**Background**

A small firm builds special machines to order, each for a single customer, about 12 a year of this kind. Its customers make small power switches and still fit the contact blade by hand. They need an automatic assembly machine with vibratory feeders that takes both parts loose, puts the blade into the housing and folds its tab over.

The housing is a cup, 18 x 14 x 12 mm and open at the top. It has a 4 x 4 mm rebate along one long upper edge and a seat for the blade 5 mm above its underside. The blade is 4.8 x 0.8 mm brass strip bent to an L: a square 4.8 mm flag, and a tab that hangs 9 mm down through a slot in the housing.

**Goals**

- Finish at least 20 pieces a minute.
- Run for an hour between visits, both for filling in parts and for taking pieces away.
- Fold the tab flat under the housing with 900 N.
- Send parts that lie wrongly back unharmed, without stopping.

**Constraints**

- Floor space 1800 mm wide and 1200 mm deep; height 2000 mm; mass 350 kg.
- Parts are poured in by hand from the floor, over an edge no higher than 1200 mm.
- Single-phase 220 V, at most 450 W; compressed air at 0.5 MPa.
- Electrical equipment to EN 60204-1. An emergency stop cuts off feeders and air, and releasing it starts nothing.
- Taking finished pieces away must not give access to mains parts, which stay under a key.
- Indoor workshop, ordinary concrete floor.

---

**What the hour and the minute demand**

Twenty pieces a minute leaves 3 s for each. An hour is 1200 housings of 3.0 cm³ outline, or about 6 litres heaped at 60% filling. The blade must rise over the housing's rim: 7 mm from seat to rim plus 9 mm of tab makes 16 mm. The heaviest load is the 900 N fold, so it decides the structure at the die.

**Three frames that do not touch**

One wide frame would fit the floor space, but it would carry the bowls' shaking into a station that works to 0.2 mm. So the cabinet with the station and each bowl have their own welded frame of 40 x 40 x 2.5 steel tube on levelling feet. The table is 15 mm steel. The two stand plates are aluminium, because steel would add 31 kg (2 x 450² x 15 mm³ at 5.15 g/cm³ difference).

The bowls stand level with the station, with rims at 1045 and 1055 mm. Feeding downhill from higher bowls would use up the 1200 mm filling limit.

**Bowls that sort by falling**

Heaped over the cone, an hour's housings reach about 33 mm above the floor of a 600 mm bowl, but 56 mm in a 450 mm one. Housings therefore get the 600 bowl, and the small blades the 450.

Each bowl stands on three packs of spring leaves leaning 35 degrees, and a magnet pulls it down. The base swings against the bowl, so a rim movement of 0.5 mm closes the large magnet's 0.7 mm gap by an estimated 0.4 mm, to be checked on the first run. The leaves are waisted to bring both drives near 60 Hz, which is an estimate until they run.

- **Housings:** a wiper 13 mm above the track passes only those that lie flat. A rib 3.8 mm wide then enters the rebate. Any other housing is pushed inward until its centre overhangs a 9 mm ledge, and it drops back.
- **Blades:** a sloping gutter holds them to the wall, a 3.2 mm ledge drops the strays, and a slot lets the tab swing down.

The bowls are stainless steel and bare wherever parts slide, except at the outlets, which are still painted in the model and must be bare too.

**Tracks between shaking and standing**

A bowl rocks on its rubber mounts, so it cannot feed a pocket directly. Two linear feeders stand between, with 1 mm gaps to the bowls. Their tracks hold 10 housings and 40 blades, which covers short gaps in the supply. Every floor lies 0.2 mm under the one before it. The bowls' steps are larger: 1.5 mm for housings, and 0.4 mm for blades, half a flag's thickness, so that no blade rides over the next.

**One nest and a walking comb**

A rotary table would need several nests, all ground alike and all true to both head and die. Instead, a shuttle takes one housing 75 mm from its track, and its pocket is itself the nest. A comb with three fingers at 25 mm pitch rises, walks the housings from nest to die to chute, and drops. Gaps of 19 mm take the 18 mm housings, and pointed fingers centre them.

A second shuttle brings one blade 50 mm while a pin holds the next. The head grips it, lifts 25 mm (9 mm over what the tab needs), crosses 70 mm and pushes it home.

**Air on every axis**

All strokes have fixed ends, so cylinders do the work of motors without position control. At 0.5 MPa:

| Axis | Force, N | Moves |
|---|---|---|
| Traverse, 16 bore | 101 | about 1.2 kg |
| Lift, 25 bore | 206 | about 0.45 kg |
| Shuttles and comb shift, 16 bore | 86 | up to about 0.6 kg |
| Comb lift, 16 bore | 101 | about 0.2 kg |
| Grip, 10 bore | 32 | two jaws |

The grip cylinder pushes a 22 degree cone between two levers. With friction, that leaves about 8 N at each tip for a blade of half a gram. Traverse, lift, shuttles, shift and comb run on 12 mm profile rails, and shock absorbers end the traverse and the shuttles' strokes toward the head.

**Folding without lifting the blade**

A ram from below would stand where the comb runs, so the punch moves horizontally under the housing. A 40 mm bore gives 628 N, too little; 50 mm gives 0.5 x π/4 x 50² = 982 N.

A ramp on the punch's head swings a finger down on to the flag, then its flat top locks the finger there. No further cylinder or timing is needed.

The reaction tips the cylinder's bracket about its lower edge, 131 mm below the punch. That puts about 1.6 kN on each upper M6 screw. The two M8 screws under the cylinder's plate take 982 x 49 / 6.5 / 2 = 3.7 kN each.

**Making a dozen a year**

At this volume nothing earns a press tool.

- Most plates, brackets and slides of station and head are milled from 6061 aluminium.
- Shuttles, die, punch and jaws are tool steel, hardened and ground where parts slide.
- Sheet is laser-cut and folded, with inner bend radii equal to its thickness.
- The drive bases are sand-cast iron, plain discs whose weight holds against the bowl.
- Cylinders, rails, magnets, valves and controls are bought, except for the small board that drives the valves' coils.

**Mains behind, pieces in front**

A bulkhead and the mounting plate divide the cabinet. Mains gear is behind them, under the rear door's key. The bin, air unit and 24 V valves are in front, and a closed duct brings the pieces down to the bin.

Led in by the shortest way, the mains leads of the small bowl and both linear feeders would cross the front part, within reach of whoever empties the bin. So the feeders' leads run back over the table to two bushed holes behind the bulkhead. The small bowl's lead leaves its stand at the rear, hangs free for about 0.3 m and enters through the side panel, also behind the bulkhead.

The emergency stop opens the feeders' contactor and vents the air. Traverse, lift, shuttles and shift have double-solenoid valves, so a stop starts no stroke of theirs. The safety relay closes again only after Start is pressed and released.

Hoses of 4 mm and the sensors' leads rise through two bushed holes in the table and hang in free loops to the moving units.

**Building and reaching it**

The wired plate goes into the cabinet before the table closes it. Station, feeders and head are built up on the table. The bowls come last, each stand pushed up to its track and its step set at the feet. Drive covers are half shells and come off with the bowl in place.

**Check against the brief**

- **20 a minute:** to be tested. Strokes add up to 1.7 s and seating a housing takes 0.5 s; with valve delays about 2.4 s, or 25 a minute.
- **One hour:** met for filling, since an hour's 1500 housings heap to about 40 mm in a bowl 100 mm deep, and 1500 blades weigh 0.7 kg; for emptying, to be tested. An hour at 25 a minute is 1500 pieces, or 7.6 of the bin's 12.6 litres. The machine stops at 2000, about 10 litres; the duct ends over one corner of the bin, so the heap may reach the duct before the bin is full. If it does, the duct must end over the bin's middle.
- **900 N:** 982 N at the rod. Friction and pressure loss must together stay under 82 N, so the force at the nose is to be tested; if it falls short, the punch needs a 63 mm bore and a stronger joint.
- **Wrong parts returned:** to be tested with the customer's parts.
- **Size:** met without the guard, 1560 x 1025 x 1752 mm over bowls, feet and lamp; 175 mm of depth is left for guard and operator box.
- **350 kg:** about 300 kg by estimate, without the guard; to be weighed with it.
- **Filling edge:** met, 1055 mm at the higher bowl.
- **450 W:** not yet shown. Magnets take 350 VA and the 24 V side about 71 W, together 421. That leaves 29 W for the four controllers' own losses, which are to be measured.
- **0.5 MPa:** met except for the punch's 900 N, still open; all forces are worked at it.
- **EN 60204-1 and emergency stop:** missed for the place of the emergency stop, which stands behind the head; the circuit is laid out for it, to be tested on each machine.
- **Mains under key:** met. All mains gear and terminals in the cabinet are behind the bulkhead, and the leads of all four vibrators enter there too.

**Weak spots still open**

- Perhaps one blade in twenty passes its selector on each round. At 110 mm/s and one blade every 12 mm that is 27 a minute, with little to spare. If the first run gives under 20, the selector must be reworked.
- A 6 kg fill sinks the small bowl by about a quarter of a millimetre, over half of its 0.4 mm step. It should be filled lightly, with an hour's 0.7 kg at a time.
- The frames are not tied together, so a settling floor means resetting the steps. Should the shaken feet creep on the concrete, they must be bolted down.
- The punch meets the tab after 1.8 mm, but the finger is fully down only after about 2.5 mm. The nose must be set back by 0.7 mm and the shorter fold checked.
- The punch's joint is rated 1100 N, which 0.56 MPa would reach, so the regulator must not be turned up and needs a lock.
- With the air vented, the lift can sink and the gripper lets its blade go. The lift needs a rod lock, which the model lacks, and a dropped blade must be taken out before Start is pressed.
- The head works in the open, and so does the punch with its 982 N. This one is the gravest: before release the machine needs a guard round station and head, whose door acts on the safety relay as the emergency stop does. The operator box now faces forward from behind the head, so it must move to where its emergency stop can be reached from outside the guard. Still to be worked out are the guard's openings for the two tracks, so small or so far off that no finger reaches punch or head, its door and the door's switch, and the box's new place with its leads. The model has neither the guard nor the box in its new place.

design.py (build123d, millimetres) builds the pieces and their assembly, and ends with product, the parts list, where each made piece names the folder of its shop programs. Its other words: bodies: what moves as one, the first standing still; joins: how the copies of a body hold; joints: a tree, each at 0 in the pose drawn; stops: copies that meet at the end of a range; followers: pushed along until they touch; springs: their two ends; cables: drawn only; order: each copy with the way it comes from, and how far; show: about six seconds of the product at work; carries: the load of its use; yearly: how many are made in a year; spec: the ratings, loads, sizes and flows of such a product; drives: what moves each axis; tools: tool points with their payload. Part 1 of 5:

FILE: design.py
"""Switch blade assembly machine: two bowl feeders, two linear feeders, shuttles, a two-axis head, a walking comb and a bending die."""
import math
from functools import cache
from types import SimpleNamespace

from build123d import *


UP, DOWN, RIGHT, LEFT, REAR, FRONT = (0, 0, 1), (0, 0, -1), (1, 0, 0), (-1, 0, 0), (0, 1, 0), (0, -1, 0)
BOTH = (-1, 1)
CUT = Mode.SUBTRACT
HERE = Location()

# ISO metric screws: pitch, clearance hole, counterbore; cap head and key; button head and key; nut across flats, height, thin height
PITCH = {3: 0.5, 4: 0.7, 5: 0.8, 6: 1, 8: 1.25, 10: 1.5, 12: 1.75, 16: 2}
CLEAR = {3: 3.4, 4: 4.5, 5: 5.5, 6: 6.6, 8: 9, 10: 11, 12: 13.5, 16: 17.5}
COUNTERBORE = {3: 6.2, 4: 7.8, 5: 9.5, 6: 11, 8: 14.5}
CAP_HEAD = {3: (5.5, 2.5), 4: (7, 3), 5: (8.5, 4), 6: (10, 5), 8: (13, 6), 10: (16, 8), 12: (18, 10), 16: (24, 14)}
BUTTON_HEAD = {3: (5.7, 1.65, 2), 4: (7.6, 2.2, 2.5), 5: (9.5, 2.75, 3)}
NUT = {5: (8, 4.7, 2.7), 6: (10, 5.2, 3), 8: (13, 6.8, 4), 10: (16, 8.4, 5), 12: (18, 10.8, 6), 16: (24, 14.8, 8)}
CLINCH = {4: (5.4, 7.9, 2), 6: (8.7, 11, 4)}  # shank, body, height
PRESS_FIT, SLIDING_FIT, LEAD_IN = -0.02, 0.03, 0.3  # stock reamers for ISO 2338 pins; the chamfer at a bore's mouth
EARTH_STUD, LOCK_WASHER, LUG_T, LUG_BARREL = (5, 12), (5.3, 10, 0.6), 0.8, (9, 0, 8)  # earth points


# ---------------------------------------------------------------- Features that the pieces are built from
def about(size, centre=0):
    return centre - size / 2, centre + size / 2


def mid(span):
    return (span[0] + span[1]) / 2


def facing(point, way):
    """A place at the point whose -Z runs along the way."""
    return Location(Plane(point, z_dir=-Vector(way)))


def outline(*corners):
    """A sketch through corners (u, v) or (u, v, radius)."""
    with BuildSketch() as sketch:
        Polygon(*[c[:2] for c in corners], align=None)
        for u, v, *radius in corners:
            if radius and radius[0]:
                fillet(sketch.vertices().sort_by_distance((u, v, 0))[0], radius[0])
    return sketch.sketch


def panel(u, v, radius=0, bevel=0):
    """A rectangle over two spans, with round or bevelled corners."""
    with BuildSketch() as sketch:
        with Locations((mid(u), mid(v))):
            Rectangle(u[1] - u[0], v[1] - v[0])
        if radius:
            fillet(sketch.vertices(), radius)
        if bevel:
            chamfer(sketch.vertices(), bevel)
    return sketch.sketch


def strip(points, thickness, radius):
    """The section of a bent sheet: the points lie on one face, the metal to the left of them."""
    ways = [(Vector(*b) - Vector(*a)).normalized() for a, b in zip(points, points[1:])]
    near, far = [], []
    for point, before, after in zip(points, ways[:1] + ways, ways + ways[-1:]):
        turn = before.cross(after).Z
        shift = Vector(-before.Y - after.Y, before.X + after.X) * (thickness / (1 + before.dot(after)))
        radii = (0, 0) if abs(turn) < 1e-6 else (radius + thickness, radius) if turn > 0 else (radius, radius + thickness)
        near.append((*point, radii[0]))
        far.append((point[0] + shift.X, point[1] + shift.Y, radii[1]))
    return outline(*near, *far[::-1])


def sector(inner, outer, start, end):
    """Part of a ring, between two angles."""
    with BuildSketch() as sketch:
        with BuildLine():
            arcs = [CenterArc((0, 0), radius, start, end - start) for radius in (inner, outer)]
            Line(arcs[0] @ 0, arcs[1] @ 0)
            Line(arcs[0] @ 1, arcs[1] @ 1)
        make_face()
    return sketch.sketch


def prism(sketch, axis, span, mode=Mode.ADD):
    """Extrudes a sketch over a span: along X it is drawn in (y, z), along Y in (x, z), along Z in (x, y)."""
    plane, way = {"X": (Plane.YZ, RIGHT), "Y": (Plane.XZ, REAR), "Z": (Plane.XY, UP)}[axis]
    extrude(Pos(Vector(way) * span[0]) * (plane * sketch), span[1] - span[0], dir=way, mode=mode)


def block(x, y, z, mode=Mode.ADD):
    with Locations((x[0], y[0], z[0])):
        Box(x[1] - x[0], y[1] - y[0], z[1] - z[0], align=Align.MIN, mode=mode)


def barrel(d, z, places=(HERE,), mode=Mode.ADD):
    with Locations(*[place * Pos(0, 0, mid(z)) for place in places]):
        Cylinder(d / 2, z[1] - z[0], mode=mode)


def hexagon(flats, z, mode=Mode.ADD):
    with BuildSketch() as sketch:
        RegularPolygon(flats / 2, 6, major_radius=False)
    prism(sketch.sketch, "Z", z, mode)


def turned(*corners, mode=Mode.ADD):
    """Revolves a section (radius, z) about Z."""
    revolve(Plane.XZ * outline(*corners), Axis.Z, mode=mode)


def drill(places, d, depth):
    barrel(d, (-depth, 0), places, CUT)


def tap(places, m, depth, through=False):
    """A thread, and under a blind one the run-out of its core hole."""
    drill(places, m, depth)
    if not through:
        drill(places, round(m - PITCH[m] + 0.01, 1), depth + 1.6 * PITCH[m])


def bore(places, d, depth):
    """A hole that something is fitted into, with its lead-in."""
    drill(places, d, depth)
    with Locations(*[place * Pos(0, 0, -LEAD_IN / 2) for place in places]):
        Cone(d / 2, d / 2 + LEAD_IN, LEAD_IN, mode=CUT)


class Screws:
    """A set of like screws: the seats of their heads in a unit's frame, and the way in which they are driven."""
    sets = []

    def __init__(self, name, m, length, way, seats, *frames, head="ISO4762"):
        self.name, self.m, self.length, self.frames, self.head = name, m, length, frames, head
        self.places = [facing(seat, way) for seat in seats] if way else list(seats)
        self.world = [frame * place for frame in frames for place in self.places]
        Screws.sets.append(self)

    def seen_from(self, frame):
        return [frame.inverse() * place for place in self.world] if frame else self.places

    def copies(self):
        return [place * make_screw(self.head, self.m, self.length) for place in self.world]

    def names(self, unit=None):
        names = [f"{self.name}-{k + 1}" for k in range(len(self.world))]
        return names if unit is None else names[unit * len(self.places):][:len(self.places)]


class Dowels(Screws):
    """A set of pins across a parting face, pressed half into the piece below it"""

    def __init__(self, name, d, seats, frame):
        super().__init__(name, d, 4 * d, DOWN, seats, frame, head="ISO2338")

    def copies(self):
        return [place * Pos(0, 0, -self.length / 2) * make_dowel(self.m, self.length) for place in self.world]


def dowel_seats(dowels, depth, frame=None):
    bore(dowels.seen_from(frame), dowels.m + PRESS_FIT, depth)


def dowel_holes(dowels, depth):
    bore([place * Rot(180, 0, 0) for place in dowels.places], dowels.m + SLIDING_FIT, depth)


def clearance(screws, sink=0, frame=None):
    """Clearance holes for a set of screws, counterbored where their seats lie under the face."""
    drill(screws.seen_from(frame), CLEAR[screws.m], screws.length)
    if sink:
        barrel(COUNTERBORE[screws.m], (0, sink), screws.seen_from(frame), CUT)


def tapped(screws, through=0, frame=None):
    """Threads for a set of screws: 1.5 pitches past their tips, or on through the wall."""
    tap(screws.seen_from(frame), screws.m, screws.length + (through or 1.5 * PITCH[screws.m]), bool(through))


def slotted(screws, travel, angle=0):
    """Slots that let a set of screws shift: along x, or along z at 90 degrees."""
    for place in screws.places:
        with BuildSketch() as slot:
            with Locations((place.position.X, place.position.Z)):
                SlotCenterToCenter(travel, CLEAR[screws.m], rotation=angle)
        prism(slot.sketch, "Y", about(2 * screws.length, place.position.Y), CUT)


# ---------------------------------------------------------------- Workpieces
# The housing is a cup, open at the top, with a square key rebate along its upper front edge; the blade's flag comes to lie on a boss in it, FLAG_SEAT high
HOUSING_L, HOUSING_W, HOUSING_H, HOUSING_KEY, FLAG_SEAT = 18, 14, 12, 4, 5
BLADE_W, BLADE_T, TAB_Y = 4.8, 0.8, 2  # a 4.8 tab terminal bent to an L: a square flag, and a tab that hangs 9 down, TAB_Y behind the flag's centre

# ---------------------------------------------------------------- Strokes and stations
TRAVERSE, LIFT, GRIP = 70, 25, 10
HOUSING_STROKE, BLADE_STROKE, PIN_STROKE = 75, 50, 10
SHIFT, COMB_LIFT, PUNCH_STROKE = 25, 15, 5
NEST_X = -40
PICK_X, DIE_X = NEST_X + TRAVERSE, NEST_X - SHIFT
HOUSING_Y, BLADE_Y = -HOUSING_STROKE, -BLADE_STROKE  # the two tracks, in front of the head's line
TABLE_Z, DECK_Z = 815, 1001
HOUSING_FLOOR, BLADE_FLOOR = 29, 34  # above the deck: the die's channel, the blade shuttle's rib
STEP = 0.2  # each floor lies this much under the one that feeds it, and each groove is wider, so that no part meets an edge
BOWL_STEP = 1.5  # the step from the large bowl to its track: the bowl sinks and rocks on its rubber mounts as its fill changes
BLADE_STEP = BLADE_T / 2  # the small bowl's step is less than a flag is thick, so that no blade rides over the one before it
NEST_FLOOR = HOUSING_FLOOR + STEP

# ---------------------------------------------------------------- Frames of the units
STATION = Pos(0, 0, DECK_Z)
SHIFTER = Pos(-15, 0, 948)
HEAD = Pos(NEST_X, 0, 1148)
GRIPPER = Pos(NEST_X, 0, 1085)
GANTRY = Pos(40, 70, TABLE_Z)
CHUTE = Pos(-147, 0, TABLE_Z)
POST = Pos(131, 230, TABLE_Z)
BOX = POST * Pos(0, 0, 510)
PANEL = Pos(0, 110, 440)
RISERS = (Pos(-138, HOUSING_Y, TABLE_Z), Pos(144, BLADE_Y, TABLE_Z) * Rot(0, 0, 180))
FEEDERS = (RISERS[0] * Pos(0, 0, 104), RISERS[1] * Pos(0, 0, 113))

# ---------------------------------------------------------------- Bought guides and cylinders
RAIL_W, RAIL_H, RAIL_PITCH, RAIL_SEAT = 12, 8, 25, 3.5  # MGN12
BLOCK_L, BLOCK_W, BLOCK_H, BLOCK_HOLES, BLOCK_THREAD = 34.7, 27, 13, (15, 20), 3.5  # MGN12C
NOSE_D, NOSE_L, ROD_D, ROD_OUT = 16, 18, 6, 38  # ISO 6432, 16 bore: nose M16 x 1.5, rod M6
JOINT_L, JOINT_STUD, JOINT_DEPTH = 15, 8, 8  # floating joint M6, short type
PUNCH_JOINT_L, PUNCH_JOINT_STUD = 26, 10  # floating joint M8
PISTON_L = 12
PORT_OUT = 13  # push-in throttle, from the cylinder's skin


def rail_holes(length):
    count = (length - 10) // RAIL_PITCH + 1
    return [(k - (count - 1) / 2) * RAIL_PITCH for k in range(count)]


def rail_screws(name, length, rails, frame):
    return Screws(name, 3, 10, None, [rail * Pos(x, 0, RAIL_SEAT) for rail in rails for x in rail_holes(length)], frame)


def block_screws(name, blocks, frame, length=10):
    seats = [Pos(i * BLOCK_HOLES[0] / 2, j * BLOCK_HOLES[1] / 2, BLOCK_H + length - BLOCK_THREAD + 0.5) for i in BOTH for j in BOTH]
    return Screws(name, 3, length, None, [at * seat for at in blocks for seat in seats], frame)


def aimed(point, way, side):
    """A place whose +Z runs along the way and whose +X points to the side."""
    return Location(Plane(point, x_dir=side, z_dir=way))


# ---------------------------------------------------------------- Frames, welded from square tube
TUBE, TUBE_WALL, TUBE_R = 40, 2.5, 6
END_BLOCK, END_BLOCK_T, PLATE_T, PLATE_BEVEL = 38, 15, 15, 10
FOOT_TOP = 80
LEG_FOOT = FOOT_TOP + END_BLOCK_T
VENT_D = 4.2
CABINET = SimpleNamespace(x=0, y=-70, w=460, d=700, top=TABLE_Z, low=115)
LEFT_STAND = SimpleNamespace(x=-510, y=215, w=440, d=440, top=665, low=175)
RIGHT_STAND = SimpleNamespace(x=500, y=-270.4, w=440, d=440, top=745, low=175)
STANDS = (CABINET, LEFT_STAND, RIGHT_STAND)
STAND_PLATE = 450


def legs(s):
    return [(s.x + i * (s.w - TUBE) / 2, s.y + j * (s.d - TUBE) / 2) for i in BOTH for j in BOTH]


def leg_top(s):
    return s.top - PLATE_T - END_BLOCK_T


def rail_levels(s):
    return s.low, leg_top(s) - TUBE / 2


def cross_rails(s):
    """Lower front, lower rear, upper front, upper rear; the upper ones lie upside down."""
    return [Pos(s.x, s.y + j * (s.d - TUBE) / 2, z) * Rot(turn, 0, 0) for z, turn in zip(rail_levels(s), (0, 180)) for j in BOTH]


def side_rails(s):
    """Lower left, lower right, upper left, upper right; the vents face inward."""
    return [Pos(s.x + i * (s.w - TUBE) / 2, s.y, z) * Rot(0, -90 * i, 0) * Rot(0, 0, 90) for z in rail_levels(s) for i in BOTH]


def plate_frame(s):
    return Pos(s.x, s.y, s.top)


TABLE = plate_frame(CABINET)
PLATE_SCREWS = [Screws(name, 8, 20, DOWN, [(x - s.x, y - s.y, -8.5) for x, y in legs(s)], plate_frame(s))
                for name, s in zip(("Table screw", "Left plate screw", "Right plate screw"), STANDS)]

# Doors swing on two shoulder screws each
OPENING_W, OPENING_D, OPENING_H = CABINET.w - 2 * TUBE, CABINET.d - 2 * TUBE, leg_top(CABINET) - CABINET.low - 1.5 * TUBE
OPENING_Z = mid(rail_levels(CABINET))
SHEET, BEND_R, DOOR_T, DOOR_GAP, DOOR_PLAY = 1.5, 1.5, 2, 1.6, 1
DOOR_W, DOOR_H, DOOR_Y = OPENING_W - 4, OPENING_H - 2 * DOOR_GAP - DOOR_PLAY, (-13, 9)
PIVOT_X, PIVOT_D, PIVOT_SHOULDER, PIVOT_THREAD, RIVET_NUT = 160, 6, 6, 9.5, (7, 12)
LATCH_X, LATCH_W, LATCH_H, LATCH_EARS, LATCH_BACK = -139, 22, 62, 36, TUBE / 2 + 0.4
DOOR_SWING = 129
OPENINGS = [Pos(0, CABINET.y + j * (OPENING_D + TUBE) / 2, OPENING_Z) * Rot(turn, 0, 0) for j, turn in zip(BOTH, (0, 180))]
DOORS = [Pos(0, 0, -DOOR_PLAY / 2) * at for at in OPENINGS]
PIVOTS = [door * facing((PIVOT_X, 0, k * OPENING_H / 2), (0, 0, k)) for door in OPENINGS for k in BOTH]
LATCH_SCREWS = Screws("Latch screw", 4, 8, REAR, [(LATCH_X, DOOR_Y[0], k * LATCH_EARS) for k in BOTH], *DOORS, head="ISO7380")
DOOR_STOP = (20, 3, 40)
SIDE_PANEL_X, FLOOR_Z, FLOOR_T, WELD_GAP = 220, 103, 2, 0.2
INLETS, INLET_L = [(150, 200), (138, 10)], 16  # mains and air, through the floor
GLAND_HOLE = 16.5
DOOR_EARTH = aimed((DOOR_W / 2 - DOOR_T, 1, 0), LEFT, UP)
FRAME_EARTHS = [aimed((SIDE_PANEL_X - SHEET / 2, y, 335), LEFT, UP) for y in (-330, 190, 130)]  # to the doors and the terminal strip

# ---------------------------------------------------------------- Bowl feeders
# The leaves lean 35 degrees and stand just inside the cover; as the base swings against the bowl, they throw a part on the track 26 degrees upward, in the small bowl 24
LEAF_LEAN, MAGNET_GAP, COVER_GAP = 35, 0.7, 2
BOWL_WALL, BOWL_FLOOR, SPIRAL_T, SPIRAL_W, CONE_T = 2, 3, 2, 22, 1.5
HUB_D, HUB_H, CONE_FLAT, FLOOR_HOLE = 120, 20, 66, 90  # the centre bolt clamps the bowl on a wide ring, so that friction carries the twist
COVER_ARC, WALL_ARC = (0.2, 179.8), (0.02, 359.98)
RECESS_D, RECESS_DEPTH, LEAD_HOLE = 140, 8, 14.5
MAGNET_H, MAGNET_FOOT, ARMATURE_H, ARMATURE_FLANGE, STUD_DEPTH = 100, 10, 20, 8, 20
MAGNET_STUDS = [(i * 24, j * 48) for i in BOTH for j in BOTH]
LEAF_WAIST_R, LEAF_SPACER_T, LEAF_CLAMP_T, POST_BACK, POST_TAIL, POST_FOOT = 36, 1, 8, 26, 24, 15
LARGE = SimpleNamespace(name="Large", stand=LEFT_STAND, x=-520, turn=0, d=355, flange=23, base=52, cover=350, disc=20, top=260, mount=(40, 20, 130), pack_r=132,
                        leaf=(108, 65, 2.5), waist=22, holes=(89, 40), m=10, bolt=16, washer=(17, 30, 3), bowl=600, rim=100, turns=1.75, wipe=HOUSING_H + 1,
                        exit=DECK_Z + NEST_FLOOR + STEP + BOWL_STEP, outlet=(25, 272), notch=(4.75, 21.3), drop=18, gutter=0)
SMALL = SimpleNamespace(name="Small", stand=RIGHT_STAND, x=455, turn=180, d=310, flange=18, base=48, cover=300, disc=15, top=232, mount=(30, 18, 75), pack_r=113,
                        leaf=(105, 55, 2), waist=18, holes=(86, 30), m=8, bolt=12, washer=(13, 24, 2.5), bowl=450, rim=60, turns=1, wipe=BLADE_W + 2,
                        exit=DECK_Z + BLADE_FLOOR + STEP + BLADE_STEP, outlet=(0, 225), notch=(0, 19.8), drop=12, gutter=2)
BOWLS = (LARGE, SMALL)
SPIRAL_START = BOWL_FLOOR - STEP  # the track's face begins under the floor's
SELECTOR_ARC, SELECTOR_T, GUTTER_BANK = 45, 5, 12  # a level plate between the spiral and the outlet; a gutter slopes down to the wall
WIPER_L, WIPER_REACH, WIPER_T, WIPER_LEAD, TOE_R = 45, 24, 6, 60, 0.2  # lead: degrees before the selector
for b in BOWLS:
    b.frame = Pos(b.x, b.stand.y, b.stand.top + b.mount[1]) * Rot(0, 0, b.turn)
    b.bowl_frame = b.frame * Pos(0, 0, b.top)
    b.track = b.exit - b.bowl_frame.position.Z
    b.gap = b.top - b.disc - b.base
    b.mounts = [Rot(0, 0, 180 + 120 * k) * Pos(b.mount[2], 0, 0) for k in range(3)]
    b.packs = [Rot(0, 0, 120 * k) * Pos(b.pack_r, 0, b.base + b.gap / 2) for k in range(3)]
    b.posts = b.packs + [pack * Rot(180, 0, 0) for pack in b.packs]  # three on the base, three under the disc
    b.pack_t = 2 * b.leaf[2] + LEAF_SPACER_T
    b.lean = Rot(LEAF_LEAN, 0, 0) * Rot(-90, 0, 0)  # +Z square to the leaf, +Y down it
    b.seat = b.lean * Pos(0, b.holes[0] / 2, -b.pack_t / 2)
    b.clamp_h = b.leaf[0] - b.holes[0]
    b.leaves = [pack * b.lean * Pos(0, 0, z) for z in (-b.pack_t / 2, LEAF_SPACER_T / 2) for pack in b.packs]
    b.spacers = [post * b.seat * Pos(0, 0, b.leaf[2]) for post in b.posts]
    b.clamps = [post * b.seat * Pos(0, 0, b.pack_t) for post in b.posts]
    b.post_back = round((b.seat * Pos(0, -b.clamp_h / 2, 0)).position.Y) - POST_BACK
    b.leaf_bolts = Screws(f"{b.name} leaf bolt, thread lock", b.m, 30, None, [b.seat * Pos(i * b.holes[1] / 2, 0, b.pack_t + LEAF_CLAMP_T) for i in BOTH],
                          *[b.frame * post for post in b.posts])
    b.post_screws = Screws(f"{b.name} post screw, thread lock", 8, 30 if b is LARGE else 25, DOWN,
                           [(i * b.holes[1] / 2, b.post_back - POST_TAIL / 2 - 2, POST_FOOT - b.gap / 2) for i in BOTH], *[b.frame * post for post in b.posts])
    b.armature_screws = Screws(f"{b.name} armature screw, thread lock", 8, 20, UP, [(i * 59, 0, b.top - b.disc - ARMATURE_FLANGE) for i in BOTH], b.frame)
    b.mount_screws = Screws(f"{b.name} mount screw, thread lock", 8, 12, None, [at * facing((0, 0, -b.mount[1] - 4), UP) for at in b.mounts], b.frame)
    b.cover_screws = Screws(f"{b.name} cover screw, thread lock", 4, 10, None, [Rot(0, 0, a) * facing((b.cover / 2, 0, b.flange + 14), LEFT) for a in (12, 90, 168)],
                            b.frame, b.frame * Rot(0, 0, 180), head="ISO7380")
    b.centre_bolt = Screws(f"{b.name} bowl bolt, thread lock", b.bolt, 45 if b is LARGE else 40, DOWN, [(0, 0, BOWL_FLOOR + HUB_H + CONE_T + b.washer[2])], b.bowl_frame)
    b.magnet_z = b.top - b.disc - ARMATURE_H - MAGNET_GAP - MAGNET_H
    b.studs = [facing((x, y, b.base - RECESS_DEPTH), DOWN) for x, y in MAGNET_STUDS]
    b.stud_l = 120 if b is LARGE else 100
    b.wall = b.bowl / 2 - BOWL_WALL
    b.pitch = round((b.track + b.gutter + 2 * STEP - SPIRAL_START) / b.turns, 1)
    b.selector_start = 270 + b.notch[0] - SELECTOR_ARC
    b.selector = Rot(0, 0, b.selector_start) * Pos(0, 0, b.track + b.gutter + STEP)
    b.spiral_start = (b.selector_start - 0.02 - 360 * b.turns) % 360
    b.spiral = Rot(0, 0, b.spiral_start) * Pos(0, 0, SPIRAL_START - SPIRAL_T / 2)
    b.wiper = (b.selector * Rot(0, 0, -WIPER_LEAD) * Pos(math.sqrt(b.wall ** 2 - WIPER_L ** 2 / 4) - 0.02, 0, STEP + b.wipe - b.pitch * WIPER_LEAD / 360)
               * Rot(0, 0, 90) * Rot(0, -math.degrees(b.pitch / math.tau / b.wall), 0))
    b.gland = facing((0, 0, b.base - RECESS_DEPTH), DOWN)
    b.earths = [aimed((x, 0, z), DOWN, REAR) for x, z in ((-18, 0), (-45, -b.mount[1] - PLATE_T))]  # under the base, under the stand's plate
    b.earth_screws = Screws(f"{b.name} earth screw", 5, 10, None, [at * Pos(0, 0, LOCK_WASHER[2] + LUG_T) for at in b.earths], b.frame)
# Selectors
# Housings: the wiper passes those that lie flat. Only one that runs lengthwise with its rebate up and to the wall slips under the key rib;
# the rib pushes all others 3.8 inward, so that their centres (10.5 or more from the wall, against 7.3) overhang the narrowing's ledge and they fall back.
HOUSING_LEDGE, LEDGE_ANGLES = 9, (8, 12, 25, 29)
KEY_RIB_W, KEY_RIB_T, KEY_RIB_ANGLES = HOUSING_KEY - 0.2, HOUSING_KEY - 1, (1, 8, 27)
# Blades: the gutter keeps them at the wall, and the ledge drops all whose centres lie 3.6 or more from it. One on its edge with its tab along the wall, either end first,
# then loses the floor under its tab, which swings down into the slot and lays the flag flat; the outlet's wiper sweeps off all that still stand up.
BLADE_SELECTOR_LEDGE, BLADE_LEDGE_ANGLES, DROP_SLOT, DROP_SLOT_ANGLES = 3.2, (6, 11, 19, 23), 2.2, (27, 39)
OUTLET_GROOVE_W, GROOVE_W, TAB_SLOT, TAB_DEPTH = HOUSING_W + 0.5, HOUSING_W + 1, BLADE_T + 0.4, 9.5
FUNNEL, TRACK_MOUTH, OUTLET_MOUTH = (4, 0.8), (12, 1), (30, 2)  # length and flare of the lead-ins: housing shuttle, tracks, the housing outlet's inner cheek
OUTLET_W, HOUSING_FENCE_T, OUTLET_RAIL_W, OUTLET_SLOT = 20, 2.5, 11, 1.5
HOUSING_OUTLET = Pos(LARGE.outlet[0], HOUSING_Y - LEFT_STAND.y, LARGE.track)
BLADE_OUTLET = Pos(0, (TAB_SLOT - OUTLET_SLOT) / 2 - SMALL.wall, SMALL.track)
OUTLET_WIPER = BLADE_OUTLET * Pos(WIPER_L / 2 + 3, 0, 2.5)

# ---------------------------------------------------------------- Linear feeders on their risers
RISER_L, RISER_W, RISER_BASE_T, RISER_T, RISER_PLATE_H, RISER_RELIEF = 144, 90, 15, 12, 55, 80
FEEDER_BASE_T, FEEDER_BASE_X, RISER_TOP_T, RISER_SLIDE_H = 12, (-72, 78), 14, 42
RISER_TOP_Z = (-FEEDER_BASE_T - RISER_TOP_T, -FEEDER_BASE_T)
RISER_SLIDE_Z = (RISER_TOP_Z[0] - RISER_SLIDE_H, RISER_TOP_Z[0])
RISER_SLOT_X, RISER_SLOT_Z, RISER_SLOT_TRAVEL = 55, 50, 16
RISER_MARK = (2.5, 9)  # a hole for a gauge pin, by which the slide's height is measured: its diameter and how far it lies under the top
RISER_BASE_SCREWS = Screws("Riser base screw, thread lock", 6, 20, DOWN, [(i * 58, j * 32, 8.5) for i in BOTH for j in BOTH], *RISERS)
RISER_PLATE_SCREWS = Screws("Riser plate screw, thread lock", 6, 20, UP, [(i * 43, -RISER_T / 2, 6.5) for i in BOTH], *RISERS)
RISER_CLAMP_SCREWS = Screws("Riser clamp screw, thread lock", 6, 20, REAR, [(i * RISER_SLOT_X, -RISER_T, RISER_SLIDE_Z[0] + 10) for i in BOTH], *FEEDERS)
RISER_TOP_SCREWS = Screws("Riser top screw, thread lock", 6, 20, DOWN, [(i * RISER_SLOT_X, RISER_T / 2, RISER_TOP_Z[1] - 6.5) for i in BOTH], *FEEDERS)
EARTH_NOTCH = (32, 6)
FEEDER_EARTH = aimed((0, EARTH_NOTCH[1] - RISER_W / 2, mid(RISER_TOP_Z)), FRONT, LEFT)
EARTH_SCREWS = Screws("Feeder earth screw", 5, 10, None, [FEEDER_EARTH * Pos(0, 0, LOCK_WASHER[2] + LUG_T)], *FEEDERS)
SLEEVE_D, SLEEVE_H = 12, 22
SLEEVE_SCREWS = Screws("Sleeve screw, thread lock", 6, 45, DOWN, [(-44, j * 36, SLEEVE_H) for j in BOTH], *FEEDERS)
FEEDER_SCREWS = Screws("Feeder screw, thread lock", 6, 16, DOWN, [(62, j * 34, -6.5) for j in BOTH], *FEEDERS)
FEEDER_LEAN = 10
SLOPE = math.tan(math.radians(FEEDER_LEAN))
SPRING_X = (-46, 44)  # where the two springs meet the base
SPRING_W, SPRING_HOLES, CLAMP_H, CLAMP_T, ISOLATOR_T, DRIVE_LEAF_T = 36, 20, 11, 3, 0.4, 0.8
SPRING_ROWS = (6.5, 39, 82)  # foot, counterweight, carrier
SPRING_ENDS = [Pos(x, 0, 0) * Rot(0, -FEEDER_LEAN, 0) * aimed((0, 0, 0), (i, 0, 0), (0, i, 0)) for x, i in zip(SPRING_X, BOTH)]  # +Y up the spring, +Z outward
CLAMP_SEATS = list(zip(SPRING_ROWS, (ISOLATOR_T, ISOLATOR_T + DRIVE_LEAF_T, ISOLATOR_T + DRIVE_LEAF_T)))
FOOT_SPRING_SCREWS, WEIGHT_SPRING_SCREWS, CARRIER_SPRING_SCREWS = (
    Screws(name, 4, 10, None, [end * Pos(j * SPRING_HOLES / 2, row, z + CLAMP_T) for end in SPRING_ENDS for j in BOTH], *FEEDERS)
    for name, (row, z) in zip(("Foot spring screw, thread lock", "Weight spring screw, thread lock", "Carrier spring screw, thread lock"), CLAMP_SEATS))
SPRING_FOOT_L, SPRING_FOOT_H = 20, 12
SPRING_FOOT_SCREWS = Screws("Spring foot screw, thread lock", 5, 16, UP, [(x - i * 11, 0, -6) for x, i in zip(SPRING_X, BOTH)], *FEEDERS)
WEIGHT_W, WEIGHT_Z, WEIGHT_BELLY, WEIGHT_POST = 38, (33, 44), ((-30, 36), 14), ((-36, -22), 74)
SIDE_PLATE_T, SIDE_PLATE_Z, SIDE_PLATE_MARGIN = 6, (2, 81), 13
SIDE_PLATE_HOLES = [(-29, 69), (-29, 47), (-6, 21), (31, 21)]
SIDE_PLATE_SCREWS = Screws("Side plate screw, thread lock", 5, 12, None,
                           [facing((x, j * (WEIGHT_W / 2 + SIDE_PLATE_T), z), (0, -j, 0)) for j in BOTH for x, z in SIDE_PLATE_HOLES], *FEEDERS, head="ISO7380")
CARRIER_Z = (75.5, 87)
COIL_L, COIL_W, COIL_Z, KEEPER_T = 26, 34, (46, 72), 8
KEEPER_X = WEIGHT_POST[0][1] + COIL_L + MAGNET_GAP
# The coil's lead, 3G0.5, drops straight down on either side: free of the shaking counterweight, and gripped in the base
COIL_LEAD_X, COIL_LEAD_Y, COIL_LEAD_D, COIL_LEAD_HOLE = -15, 15, 5, 9
COIL_LEADS = [at * Pos(COIL_LEAD_X, j * COIL_LEAD_Y, 0) for at, j in zip(FEEDERS, (1, -1))]
COIL_SCREWS = Screws("Coil screw, thread lock", 4, 20, RIGHT, [(WEIGHT_POST[0][0], j * 9, 58) for j in BOTH], *FEEDERS)
KEEPER_SCREWS = Screws("Keeper screw, thread lock", 4, 16, DOWN, [(KEEPER_X + KEEPER_T / 2, j * 10, CARRIER_Z[1] - 4.5) for j in BOTH], *FEEDERS)
TRACK_PLATE_X, TRACK_PLATE_Z, TRACK_W = (-75, 62), (CARRIER_Z[1], 96), 34
TRACK_ROW = (GROOVE_W + TRACK_W) / 4
TRACK_PLATE_SCREWS = Screws("Track plate screw, thread lock", 5, 12, DOWN, [(x, 0, TRACK_PLATE_Z[1] - 5.5) for x in (-40, -10)], *FEEDERS)
TRACK_SCREWS = Screws("Track screw, thread lock", 4, 12, DOWN, [(x, j * TRACK_ROW, TRACK_PLATE_Z[1] + 5) for x in (-55, 50) for j in BOTH], *FEEDERS)
TRACK_DOWELS = Dowels("Track dowel", 4, [(x, j * TRACK_ROW, TRACK_PLATE_Z[1]) for x in (-25, 35) for j in BOTH], FEEDERS[1])  # they set the width of the blades' slot
HOUSING_TRACK_X, BLADE_TRACK_X, COVER_T, TRACK_RELIEF = (-109, 88.2), (-85, 111), 1.5, (26, 8)
HOUSING_LIP, BLADE_LIP = (HOUSING_L, 2.5), (8, 2.5)  # length and rise of the covers' first ends: a housing stays tilted until its whole length is off the bowl's step
SIGHT_HOLE = (3.5, 7, 4)  # it shows the first housing: diameter, distance from the track's end, height over its floor
HOUSING_TRACK_FLOOR = DECK_Z + NEST_FLOOR + STEP - FEEDERS[0].position.Z
HOUSING_TRACK_TOP = HOUSING_TRACK_FLOOR + HOUSING_H + 0.4
BLADE_LEDGE = DECK_Z + BLADE_FLOOR + STEP - FEEDERS[1].position.Z
BLADE_TRACK_TOP = BLADE_LEDGE + BLADE_T + 0.4
HOUSING_COVER_SCREWS = Screws("Housing cover screw, thread lock", 3, 6, DOWN, [(x, TRACK_ROW, HOUSING_TRACK_TOP + COVER_T) for x in (-80, -15, 65)], FEEDERS[0],
                              head="ISO7380")
BLADE_COVER_SCREWS = Screws("Blade cover screw, thread lock", 3, 6, DOWN, [(x, -11, BLADE_TRACK_TOP + COVER_T) for x in (-67, 4, 80)], FEEDERS[1], head="ISO7380")

# ---------------------------------------------------------------- Supports and deck
DECK_T, DECK_X, DECK_Y, DECK_STEP = 13, (-95, 50), (-150, 61), (-77, -35)
SUPPORT_Z = (TABLE_Z - DECK_Z, -DECK_T)
FRONT_SUPPORT_X, FRONT_SUPPORT_Y, SUPPORT_FOOT_X, SUPPORT_FOOT_H = (-42, 50), (-142, -127), (-64, 70), 16
HOSE_NOTCH_X, HOSE_NOTCH_DEPTH = (1, 32), 30
REAR_SUPPORT_X, REAR_SUPPORT_Y, WINDOW_X, WINDOW_H = (-97, 50), (46, 61), (-82, 35), 59
FRONT_SUPPORT_SCREWS = Screws("Front support screw", 6, 20, UP, [(x, mid(FRONT_SUPPORT_Y), SUPPORT_Z[0] - 8.5) for x in (-34, 42)], STATION)
REAR_SUPPORT_SCREWS = Screws("Rear support screw", 6, 20, UP, [(x, mid(REAR_SUPPORT_Y), SUPPORT_Z[0] - 8.5) for x in (-89.5, 42.5)], STATION)
DECK_SCREWS = Screws("Deck screw", 6, 16, DOWN, [(x, mid(FRONT_SUPPORT_Y), -6.5) for x in (-34, 41)] + [(x, mid(REAR_SUPPORT_Y), -6.5) for x in (-85, -5, 41)], STATION)
SUPPORT_DOWELS = Dowels("Support dowel", 6, [(x, mid(REAR_SUPPORT_Y), SUPPORT_Z[0]) for x in (-65, 18)], STATION)
DECK_DOWELS = Dowels("Deck dowel", 6, [(x, mid(REAR_SUPPORT_Y), SUPPORT_Z[1]) for x in (-70, 26)], STATION)
COMB_SLOT_END, COMB_SLOT_Y = -20, (-7, 0)

# ---------------------------------------------------------------- Shuttles
SHUTTLE_RAIL, SHUTTLE_RAIL_Y, SHUTTLE_FACE, SHUTTLE_REAR = 120, -65, -115, 12  # face: at the track; rear: at the head's line
HOUSING_LANE, HOUSING_AXIS_Z, BLADE_LANE, BLADE_AXIS_Z = -16, 30, 18.5, 20
SHUTTLE_RAILS = [Pos(x, SHUTTLE_RAIL_Y, 0) * Rot(0, 0, 90) for x in (HOUSING_LANE, BLADE_LANE)]
HOUSING_BLOCK = Pos(HOUSING_LANE, SHUTTLE_FACE + 13 + HOUSING_STROKE, 0) * Rot(0, 0, 90)
BLADE_BLOCK = Pos(BLADE_LANE, SHUTTLE_FACE + 18, 0) * Rot(0, 0, 90)
SHUTTLE_RAIL_SCREWS = rail_screws("Shuttle rail screw", SHUTTLE_RAIL, SHUTTLE_RAILS, STATION)
HOUSING_SHUTTLE_SCREWS = block_screws("Housing shuttle screw, thread lock", [HOUSING_BLOCK], STATION, 16)
BLADE_SHUTTLE_SCREWS = block_screws("Blade shuttle screw, thread lock", [BLADE_BLOCK], STATION)
STAND_OUT = 0.2  # a part stands this far out of its shuttle, which so passes the next part without shearing it
HOUSING_SHUTTLE_X, HOUSING_SHUTTLE_Z, GATE_L, GATE_W = (NEST_X - HOUSING_L / 2 + STAND_OUT, -2), (21, 39), 44, 17
BLADE_SHUTTLE_X, BLADE_SHUTTLE_TOP, BLADE_RIB_W, NEST_SLOT = (4.5, PICK_X + BLADE_W / 2 - STAND_OUT), 29, 3, 1.5
NEST_MOUTH = (2.5, 60)  # depth of the vee that leads a tab into the slot, and its angle
NEST_HALF, NEST_RELIEF = HOUSING_W / 2 + 0.2, 3.6
FLOOR_GAP_Y = (-5.6, 3.4)  # comb and tabs run between the channel's two ledges
CHANNEL_X, CHANNEL_HALF, CHANNEL_TOP = (-100, HOUSING_SHUTTLE_X[0] - 0.6), NEST_HALF + STEP, NEST_FLOOR + HOUSING_H + 0.3
BRACKET_Y, BRACKET_W = (DECK_Y[0] - 10, DECK_Y[0]), 27
HOUSING_CYLINDER = aimed((HOUSING_LANE, BRACKET_Y[0], HOUSING_AXIS_Z), REAR, LEFT)
BLADE_CYLINDER = aimed((BLADE_LANE, BRACKET_Y[0], BLADE_AXIS_Z), REAR, RIGHT)
HOUSING_JOINT = aimed((HOUSING_LANE, SHUTTLE_FACE + HOUSING_STROKE, HOUSING_AXIS_Z), FRONT, UP)
BLADE_JOINT = aimed((BLADE_LANE, SHUTTLE_FACE, BLADE_AXIS_Z), FRONT, UP)
HOUSING_BRACKET_SCREWS, BLADE_BRACKET_SCREWS = (Screws(name, 5, 20, REAR, [(lane + i * 7, BRACKET_Y[0], -DECK_T / 2) for i in BOTH], STATION)
                                                for name, lane in (("Housing bracket screw", HOUSING_LANE), ("Blade bracket screw", BLADE_LANE)))
STOP_BLOCKS = [STATION * Pos(x, 35, 0) for x in (-22, 20)]
STOP_FOOT, STOP_POST, STOP_T, STOP_AXIS_Z = (36, 12), (16, 34), 14, 24
STOP_SCREWS = Screws("Stop block screw", 4, 20, DOWN, [(i * 13.8, 0, STOP_FOOT[1]) for i in BOTH], *STOP_BLOCKS)
FRONT_RAIL_Y, FRONT_RAIL_ROW = -22, -15
FRONT_RAIL_SCREWS = Screws("Front rail screw", 4, 30, DOWN, [(x, FRONT_RAIL_ROW, 20) for x in (-80, -65)], STATION)
FRONT_RAIL_DOWELS = Dowels("Front rail dowel", 4, [(x, FRONT_RAIL_ROW, 0) for x in (-89, -56)], STATION)
FENCE_X, FENCE_Y, FENCE_H, ARM_T = (-60, CHANNEL_X[1]), (-56, -23), 45, 5
FENCE_SCREWS = Screws("Fence screw", 4, 60, DOWN, [(mid(FENCE_X), y, FENCE_H + ARM_T) for y in (-50, -30)], STATION)
HOUSING_EYE = facing((NEST_X + HOUSING_L / 2 - 0.5, HOUSING_Y, FENCE_H + ARM_T), DOWN)  # it sees a housing only in the last 0.5 of its way into the pocket
LIMIT_X, LIMIT_Y, LIMIT_H = (-74, -50), (-106, HOUSING_Y - TRACK_W / 2 - 0.8), 22
LIMIT_SCREWS = Screws("Limit block screw", 4, 30, DOWN, [(mid(LIMIT_X) + i * 6, -99.5, LIMIT_H - 5) for i in BOTH], STATION)
PIN_LEG_X, PIN_LEG_Y, PIN_ARM_X, PIN_ARM_END, PIN_ARM_Z = (34, 50), (-92, -68.5), 28, -42, (47, 57)
PIN_PRESS = 0.4  # the pin meets the flag this much before the end of its stroke
PIN_CYLINDER = aimed((PICK_X + 5.6, BLADE_Y - 0.4, PIN_ARM_Z[0]), DOWN, RIGHT)
PIN_BRACKET_SCREWS = Screws("Pin bracket screw", 4, 40, DOWN, [(mid(PIN_LEG_X), y, 30) for y in (-86, -75)], STATION)
BLADE_FENCE_X, BLADE_FENCE_Y, BLADE_FENCE_H = (BLADE_SHUTTLE_X[1] + 0.6, 50), (-32, -8), 29
BLADE_FENCE_SCREWS = Screws("Blade fence screw", 4, 30, DOWN, [(42, mid(BLADE_FENCE_Y) + j * 6, 20) for j in BOTH], STATION)
EYE_POST_X, EYE_POST_Y, EYE_ARM_END, EYE_ARM_Z = (-1.5, 4), about(18, BLADE_Y), 15, (42, 55)
BLADE_EYE = facing((10, BLADE_Y + TAB_Y, EYE_ARM_Z[1]), DOWN)  # it looks along the slot at the tab's edge
EYE_POST_SCREWS = Screws("Sensor post screw", 3, 20, UP, [(mid(EYE_POST_X), BLADE_Y + j * 5, -DECK_T) for j in BOTH], STATION)

# ---------------------------------------------------------------- Bending die
DIE_REAR, DIE_CAP_TOP, LIP_END, PUNCH_W, PUNCH_AXIS_Z, PUNCH_PLAY = 41, 47, -76, 12, 26, 0.06
PUNCH_Y, PUNCH_NOSE = (TAB_Y + 2.2, 66), 12
DIE_COLUMNS, DIE_ROWS = (-88, -54.2), (13, 29)
# The hold-down is a rocker in the die's cap. While the punch runs up to the tab, a ramp on its head lifts the rocker's toe and so puts its finger on the flag;
# the head's flat top then locks it there for the rest of the stroke. A spring lifts the finger out of the housing again.
ROCKER = Pos(DIE_X, 43, 38)
ROCKER_SWING, ROCKER_TOE, ROCKER_TOE_R, ROCKER_PIN, ROCKER_ARM_Z = 10.5, (9.5, 1), 1.5, (4, 30), (4, 10)
ROCKER_BORE = round(ROCKER_PIN[0] + SLIDING_FIT, 2)
ROCKER_SLOT, ROCKER_SLOT_FLOOR, CAP_WEB_END, CAP_CHEEK_END, HOLD_FINGER_W, HOLD_FINGER_L = PUNCH_W + 0.2, 33, 36, 57, 6, 4
ROCKER_SPRING, ROCKER_SPRING_D, ROCKER_SPRING_WIRE, ROCKER_SPRING_L, ROCKER_SPRING_FREE = Pos(DIE_X, 24, 31), 6, 0.6, 18, 22
DIE_SCREWS = Screws("Die screw", 4, 60, DOWN, [(x, y, DIE_CAP_TOP) for x in DIE_COLUMNS for y in DIE_ROWS], STATION)
DIE_DOWELS = Dowels("Die dowel", 4, [(x, mid(DIE_ROWS), 0) for x in DIE_COLUMNS], STATION)
DIE_PLATE_X, DIE_PLATE_Y, DIE_PLATE_Z = about(64, DIE_X), (85, 100), (-23, 61)
DIE_SHELF_Z, DIE_SHELF_END, DIE_BACK_Y, DIE_BACK_FOOT, DIE_RIB_T = (-38, DIE_PLATE_Z[0]), 125, (REAR_SUPPORT_Y[1], 73), -105, 10
DIE_BRACKET_SCREWS = Screws("Die bracket screw", 6, 25, FRONT, [(DIE_X + i * 22, DIE_BACK_Y[1], z) for i in BOTH for z in (-67, -96)], STATION)
DIE_PLATE_SCREWS = Screws("Die plate screw", 8, 30, UP, [(DIE_X + i * 14.5, mid(DIE_PLATE_Y) + 1, DIE_SHELF_Z[0]) for i in BOTH], STATION)
PUNCH_CYLINDER = aimed((DIE_X, DIE_PLATE_Y[1], PUNCH_AXIS_Z), FRONT, UP)
PUNCH_JOINT = aimed((DIE_X, PUNCH_Y[1], PUNCH_AXIS_Z), REAR, UP)

# Compact cylinders: bore, stroke, body (ports on +X), tapped holes, rod and its thread, and how far the rod's shoulder stands out as drawn
PUNCH_AIR = SimpleNamespace(bore=50, stroke=PUNCH_STROKE, out=0, size=(64, 64, 42), m=6, holes=[(i * 25, j * 25) for i in BOTH for j in BOTH], rod=20, end=8,
                            shoulder=DIE_PLATE_Y[1] - PUNCH_Y[1] - PUNCH_JOINT_L, adjuster=0)
LIFT_AIR = SimpleNamespace(bore=25, stroke=LIFT, out=LIFT, size=(40, 52, 66), m=5, holes=[(i * 14, j * 14) for i in BOTH for j in BOTH], rod=10, end=6,
                           shoulder=LIFT + 1, adjuster=40)
COMB_AIR = SimpleNamespace(bore=16, stroke=COMB_LIFT, out=0, size=(29, 34, 45), m=4, holes=[(10, 10), (-10, -10)], rod=8, end=6, shoulder=12, adjuster=0)


def cylinder_screws(name, air, at, grip, length, frame):
    return Screws(name, air.m, length, None, [at * Pos(x, y, grip) for x, y in air.holes], frame)


PUNCH_CYLINDER_SCREWS = cylinder_screws("Punch cylinder screw", PUNCH_AIR, PUNCH_CYLINDER, 8.5, 20, STATION)

# ---------------------------------------------------------------- Shifter
SHIFT_RAIL, COMB_RAIL = 85, 55
SHIFT_PLATE_W, SHIFT_PLATE_Z = 40, (-43, 34)
SHIFT_PLATE_Y = (REAR_SUPPORT_Y[0] - BLOCK_H - 12, REAR_SUPPORT_Y[0] - BLOCK_H)
COMB_SLIDE_Y, COMB_SLIDE_Z = (SHIFT_PLATE_Y[0] - BLOCK_H - 10, SHIFT_PLATE_Y[0] - BLOCK_H), (-26, 24)
SHIFT_BLOCK = aimed((0, REAR_SUPPORT_Y[0], 0), FRONT, RIGHT)
SHIFT_RAIL_AT = SHIFT_BLOCK * Pos(-SHIFT / 2, 0, 0)
COMB_RAIL_AT = aimed((0, SHIFT_PLATE_Y[0], 0.5), FRONT, UP)
COMB_BLOCK = COMB_RAIL_AT * Pos(-COMB_LIFT / 2, 0, 0)
SHIFT_RAIL_SCREWS = rail_screws("Shift rail screw", SHIFT_RAIL, [SHIFT_RAIL_AT], SHIFTER)
COMB_RAIL_SCREWS = rail_screws("Comb rail screw, thread lock", COMB_RAIL, [COMB_RAIL_AT], SHIFTER)
SHIFT_PLATE_SCREWS = block_screws("Shift carriage screw, thread lock", [SHIFT_BLOCK], SHIFTER)
COMB_SLIDE_SCREWS = block_screws("Comb slide screw, thread lock", [COMB_BLOCK], SHIFTER)
SHIFT_BRACKET_X, SHIFT_BRACKET_Y, SHIFT_BRACKET_Z = (53, 65), (10, REAR_SUPPORT_Y[0]), (-34, 20)
SHIFT_CYLINDER = aimed((SHIFT_BRACKET_X[1], mid(SHIFT_PLATE_Y), 0), LEFT, DOWN)
SHIFT_JOINT = aimed((SHIFT_PLATE_W / 2, mid(SHIFT_PLATE_Y), 0), RIGHT, UP)
SHIFT_BRACKET_SCREWS = Screws("Shift bracket screw", 5, 16, FRONT, [(mid(SHIFT_BRACKET_X), REAR_SUPPORT_Y[0] + 8.5, z) for z in (12, -26)], SHIFTER)
LIFT_FOOT_Y, LIFT_FOOT_Z = (-13, SHIFT_PLATE_Y[1]), (SHIFT_PLATE_Z[0] - 10, SHIFT_PLATE_Z[0])
LIFT_FOOT_SCREWS = Screws("Comb foot screw, thread lock", 4, 20, UP, [(i * 12, mid(SHIFT_PLATE_Y), LIFT_FOOT_Z[0]) for i in BOTH], SHIFTER)
COMB_CYLINDER = aimed((0, mid(COMB_SLIDE_Y), LIFT_FOOT_Z[0]), UP, FRONT)
COMB_JOINT = aimed((0, mid(COMB_SLIDE_Y), COMB_SLIDE_Z[0]), DOWN, RIGHT)
COMB_CYLINDER_SCREWS = cylinder_screws("Comb cylinder screw, thread lock", COMB_AIR, COMB_CYLINDER, 5.5, 12, SHIFTER)
COMB_T, FINGER_H, FINGERS, FINGER_GAP, FINGER_POINT = 3, 9, 3, 0.5, (1.5, 3)
FINGER_PITCH = SHIFT  # each gap rises where the one before it left a housing, and the fingers' points centre it
FINGER_W = FINGER_PITCH - HOUSING_L - 2 * FINGER_GAP
COMB_TOP = DECK_Z + HOUSING_SHUTTLE_Z[0] - 1 - SHIFTER.position.Z
COMB_SCREWS = Screws("Comb screw, thread lock", 4, 12, REAR, [(i * 12, COMB_SLIDE_Y[0] - COMB_T, 16) for i in BOTH], SHIFTER)

# ---------------------------------------------------------------- Head
TRAVERSE_RAIL, LIFT_RAIL, RAIL_SPREAD = 145, 70, 40
SLIDE_Y, SLIDE_Z, SLIDE_W, WING_Z = (8, 20), (-31, 18), 38, 7
CARRIAGE_W, CARRIAGE_Y, CARRIAGE_Z, JOINT_NOTCH = 70, (SLIDE_Y[1] + BLOCK_H, 45), (-40, 49), (18, 18)
BACK_X, BACK_Y, BACK_H = (-66, 135), (CARRIAGE_Y[1] + BLOCK_H, GANTRY.position.Y), 74
END_T, END_Y, END_Z = 12, (22, BACK_Y[0]), (-BACK_H / 2, 39)
BACK_CLIP_AT = (-40, -11)  # a thread for a cable clip
CAP_X, CAP_Y, CAP_T = (-52, 121), (46, 82), 11
TOP_Y, TOP_Z = (-10, CARRIAGE_Y[1]), (CARRIAGE_Z[1], 59)
TRAVERSE_RAILS = [aimed((21.5, BACK_Y[0], k * RAIL_SPREAD / 2), FRONT, RIGHT) for k in BOTH]
TRAVERSE_BLOCKS = [aimed((0, BACK_Y[0], k * RAIL_SPREAD / 2), FRONT, RIGHT) for k in BOTH]
LIFT_RAIL_AT, LIFT_BLOCK = (aimed((0, CARRIAGE_Y[0], z), FRONT, UP) for z in (-1, -10))
TRAVERSE_RAIL_SCREWS = rail_screws("Traverse rail screw", TRAVERSE_RAIL, TRAVERSE_RAILS, HEAD)
LIFT_RAIL_SCREWS = rail_screws("Lift rail screw, thread lock", LIFT_RAIL, [LIFT_RAIL_AT], HEAD)
CARRIAGE_SCREWS = block_screws("Carriage screw, thread lock", TRAVERSE_BLOCKS, HEAD)
SLIDE_SCREWS = block_screws("Lift slide screw, thread lock", [LIFT_BLOCK], HEAD)
LEFT_END_SCREWS, RIGHT_END_SCREWS = (Screws(name, 5, 16, FRONT, [(x, BACK_Y[1] - 5.5, k * 20) for k in BOTH], HEAD)
                                     for name, x in (("Left end screw", BACK_X[0] + END_T / 2), ("Right end screw", BACK_X[1] - END_T / 2)))
CAP_SCREWS = Screws("Cap strip screw", 4, 12, DOWN, [(x, mid(BACK_Y), BACK_H / 2 + CAP_T - 5) for x in (-28, 22, 94)], HEAD)
TRAVERSE_CYLINDER = aimed((BACK_X[1], mid(CARRIAGE_Y), 0), LEFT, REAR)
TRAVERSE_JOINT = aimed((JOINT_NOTCH[0], mid(CARRIAGE_Y), 0), RIGHT, UP)

TRAVERSE_DAMPERS = [aimed((-CARRIAGE_W / 2, mid(CARRIAGE_Y), 0), RIGHT, UP), aimed((CARRIAGE_W / 2 + TRAVERSE, mid(CARRIAGE_Y), 28), LEFT, REAR)]
LIFT_CYLINDER = aimed((0, mid(SLIDE_Y), TOP_Z[1]), DOWN, REAR)
LIFT_JOINT = aimed((0, mid(SLIDE_Y), SLIDE_Z[1]), UP, RIGHT)
LIFT_CYLINDER_SCREWS = cylinder_screws("Lift cylinder screw, thread lock", LIFT_AIR, LIFT_CYLINDER, 4.5, 12, HEAD)
TOP_SCREWS = Screws("Top plate screw, thread lock", 4, 16, DOWN, [(i * 25, mid(CARRIAGE_Y), TOP_Z[1] - 4.5) for i in BOTH], HEAD)
GRIP_BODY = (24, 16, 44)
GRIP_CYLINDER = Pos(0, 0, SLIDE_Z[0])
GRIP_CYLINDER_SCREWS = Screws("Grip cylinder screw, thread lock", 3, 25, REAR, [(i * 8.5, -GRIP_BODY[1] / 2, WING_Z) for i in BOTH], HEAD)

# Gripper, about its two pivots
JAW_T, JAW_PLAY, PIN_D, PIN_X, LEVER_X = 8, 0.1, 3, 8, (4.5, 11.5)
PIN_SEAT, PIVOT_BORE = PIN_D + PRESS_FIT, round(PIN_D + SLIDING_FIT, 2)
GRIPPER_Z, GRIPPER_CAP_TOP, POCKET_W = (-11, 26), HEAD.position.Z + SLIDE_Z[0] - GRIPPER.position.Z, 25.2
JAW_TIP, JAW_OPEN, JAW_TIP_T = DECK_Z + BLADE_FLOOR - 2 - GRIPPER.position.Z, 4.4, 2.5
JAW_SHOULDER, JAW_SHOULDER_Z = 1.2, DECK_Z + BLADE_FLOOR + BLADE_T + 0.05 - GRIPPER.position.Z  # it closes over the flag and pushes the blade home
NOSE_Z, NOSE_R, GRIP_ROD_END = 16, 3, 22
CONE_Z, CONE_R, CONE_KNEE, CONE_ANGLE = (14, 28), 2.7, 24.6, 22  # a parallel pilot, then a taper steep enough to let go when dry
SPRING_Z, SPRING_D, SPRING_WIRE, SPRING_SEAT, SPRING_FREE = -7, 4, 0.4, 3, 20
SPRING_L = 2 * (LEVER_X[0] + SPRING_SEAT)
OIL_SLOT, OIL_SLOT_AT = (11, 3.5), (4, -6)
PINS = [facing((i * PIN_X, -SLIDE_Y[0], 0), REAR) for i in BOTH]
GRIPPER_SCREWS = Screws("Gripper screw, thread lock", 4, 30, UP, [(i * 12, 14.5, GRIPPER_CAP_TOP - 23) for i in BOTH], GRIPPER)
GRIPPER_COVER_SCREWS = Screws("Gripper cover screw, thread lock", 3, 10, REAR, [(i * 15.8, -SLIDE_Y[0], z) for i in BOTH for z in (-5, 20)], GRIPPER, head="ISO7380")

# Gantry
GANTRY_BASE, UPRIGHT_T, UPRIGHT_SPAN, UPRIGHT_DEPTH, UPRIGHT_KNEE = ((-75, 75), (-5, 105), 15), 15, 80, (95, 50), 256
HEAD_Z = HEAD.position.Z - TABLE_Z
UPRIGHTS = [GANTRY * Pos(i * (UPRIGHT_SPAN + UPRIGHT_T) / 2, 0, 0) for i in BOTH]
MOUNT_T = 12
GANTRY_COLUMNS, GANTRY_ROWS = about(130), (25, 90)
GANTRY_SCREWS = Screws("Gantry screw", 6, 20, DOWN, [(x, y, GANTRY_BASE[2] - 6.5) for x in GANTRY_COLUMNS for y in GANTRY_ROWS], GANTRY)
GANTRY_DOWELS = Dowels("Gantry dowel", 6, [(x, mid(GANTRY_ROWS), 0) for x in GANTRY_COLUMNS], GANTRY)
UPRIGHT_SCREWS = Screws("Upright screw", 8, 25, UP, [(0, y, 8.5) for y in (14, 78)], *UPRIGHTS)
MOUNT_SCREWS = Screws("Mount plate screw", 5, 25, None,
                      [facing((i * (UPRIGHT_SPAN / 2 + UPRIGHT_T), MOUNT_T / 2 + 0.5, HEAD_Z + k * 14), (-i, 0, 0)) for i in BOTH for k in BOTH], GANTRY)
BACK_SCREWS = Screws("Back plate screw", 5, 20, FRONT, [(i * 25, MOUNT_T, HEAD_Z + z) for i in BOTH for z in (-28, 0, 28)], GANTRY)
TIE_HOLES = (154, 196, 314)
HOSE_HOLES = [(4, -95, 44), (40, 92, 36)]  # x, y, diameter, through the table
LEAD_HOLES = [(-107, 215, 20), (170, 150, 20), (148, 10, 20)]  # the coils' leads, behind the bulkhead; the blade feeder's earth
BUSH_WALL = 2  # cable bushes

# ---------------------------------------------------------------- Outlet chute
CHUTE_W, CHUTE_D, CHUTE_Z, CHUTE_BEVEL, CHUTE_MOUTH, CHUTE_LIP = 60, 32, (-20, 247), 12, 46, (40, 192)
CHUTE_KNEE = CHUTE_LIP[1] - 10
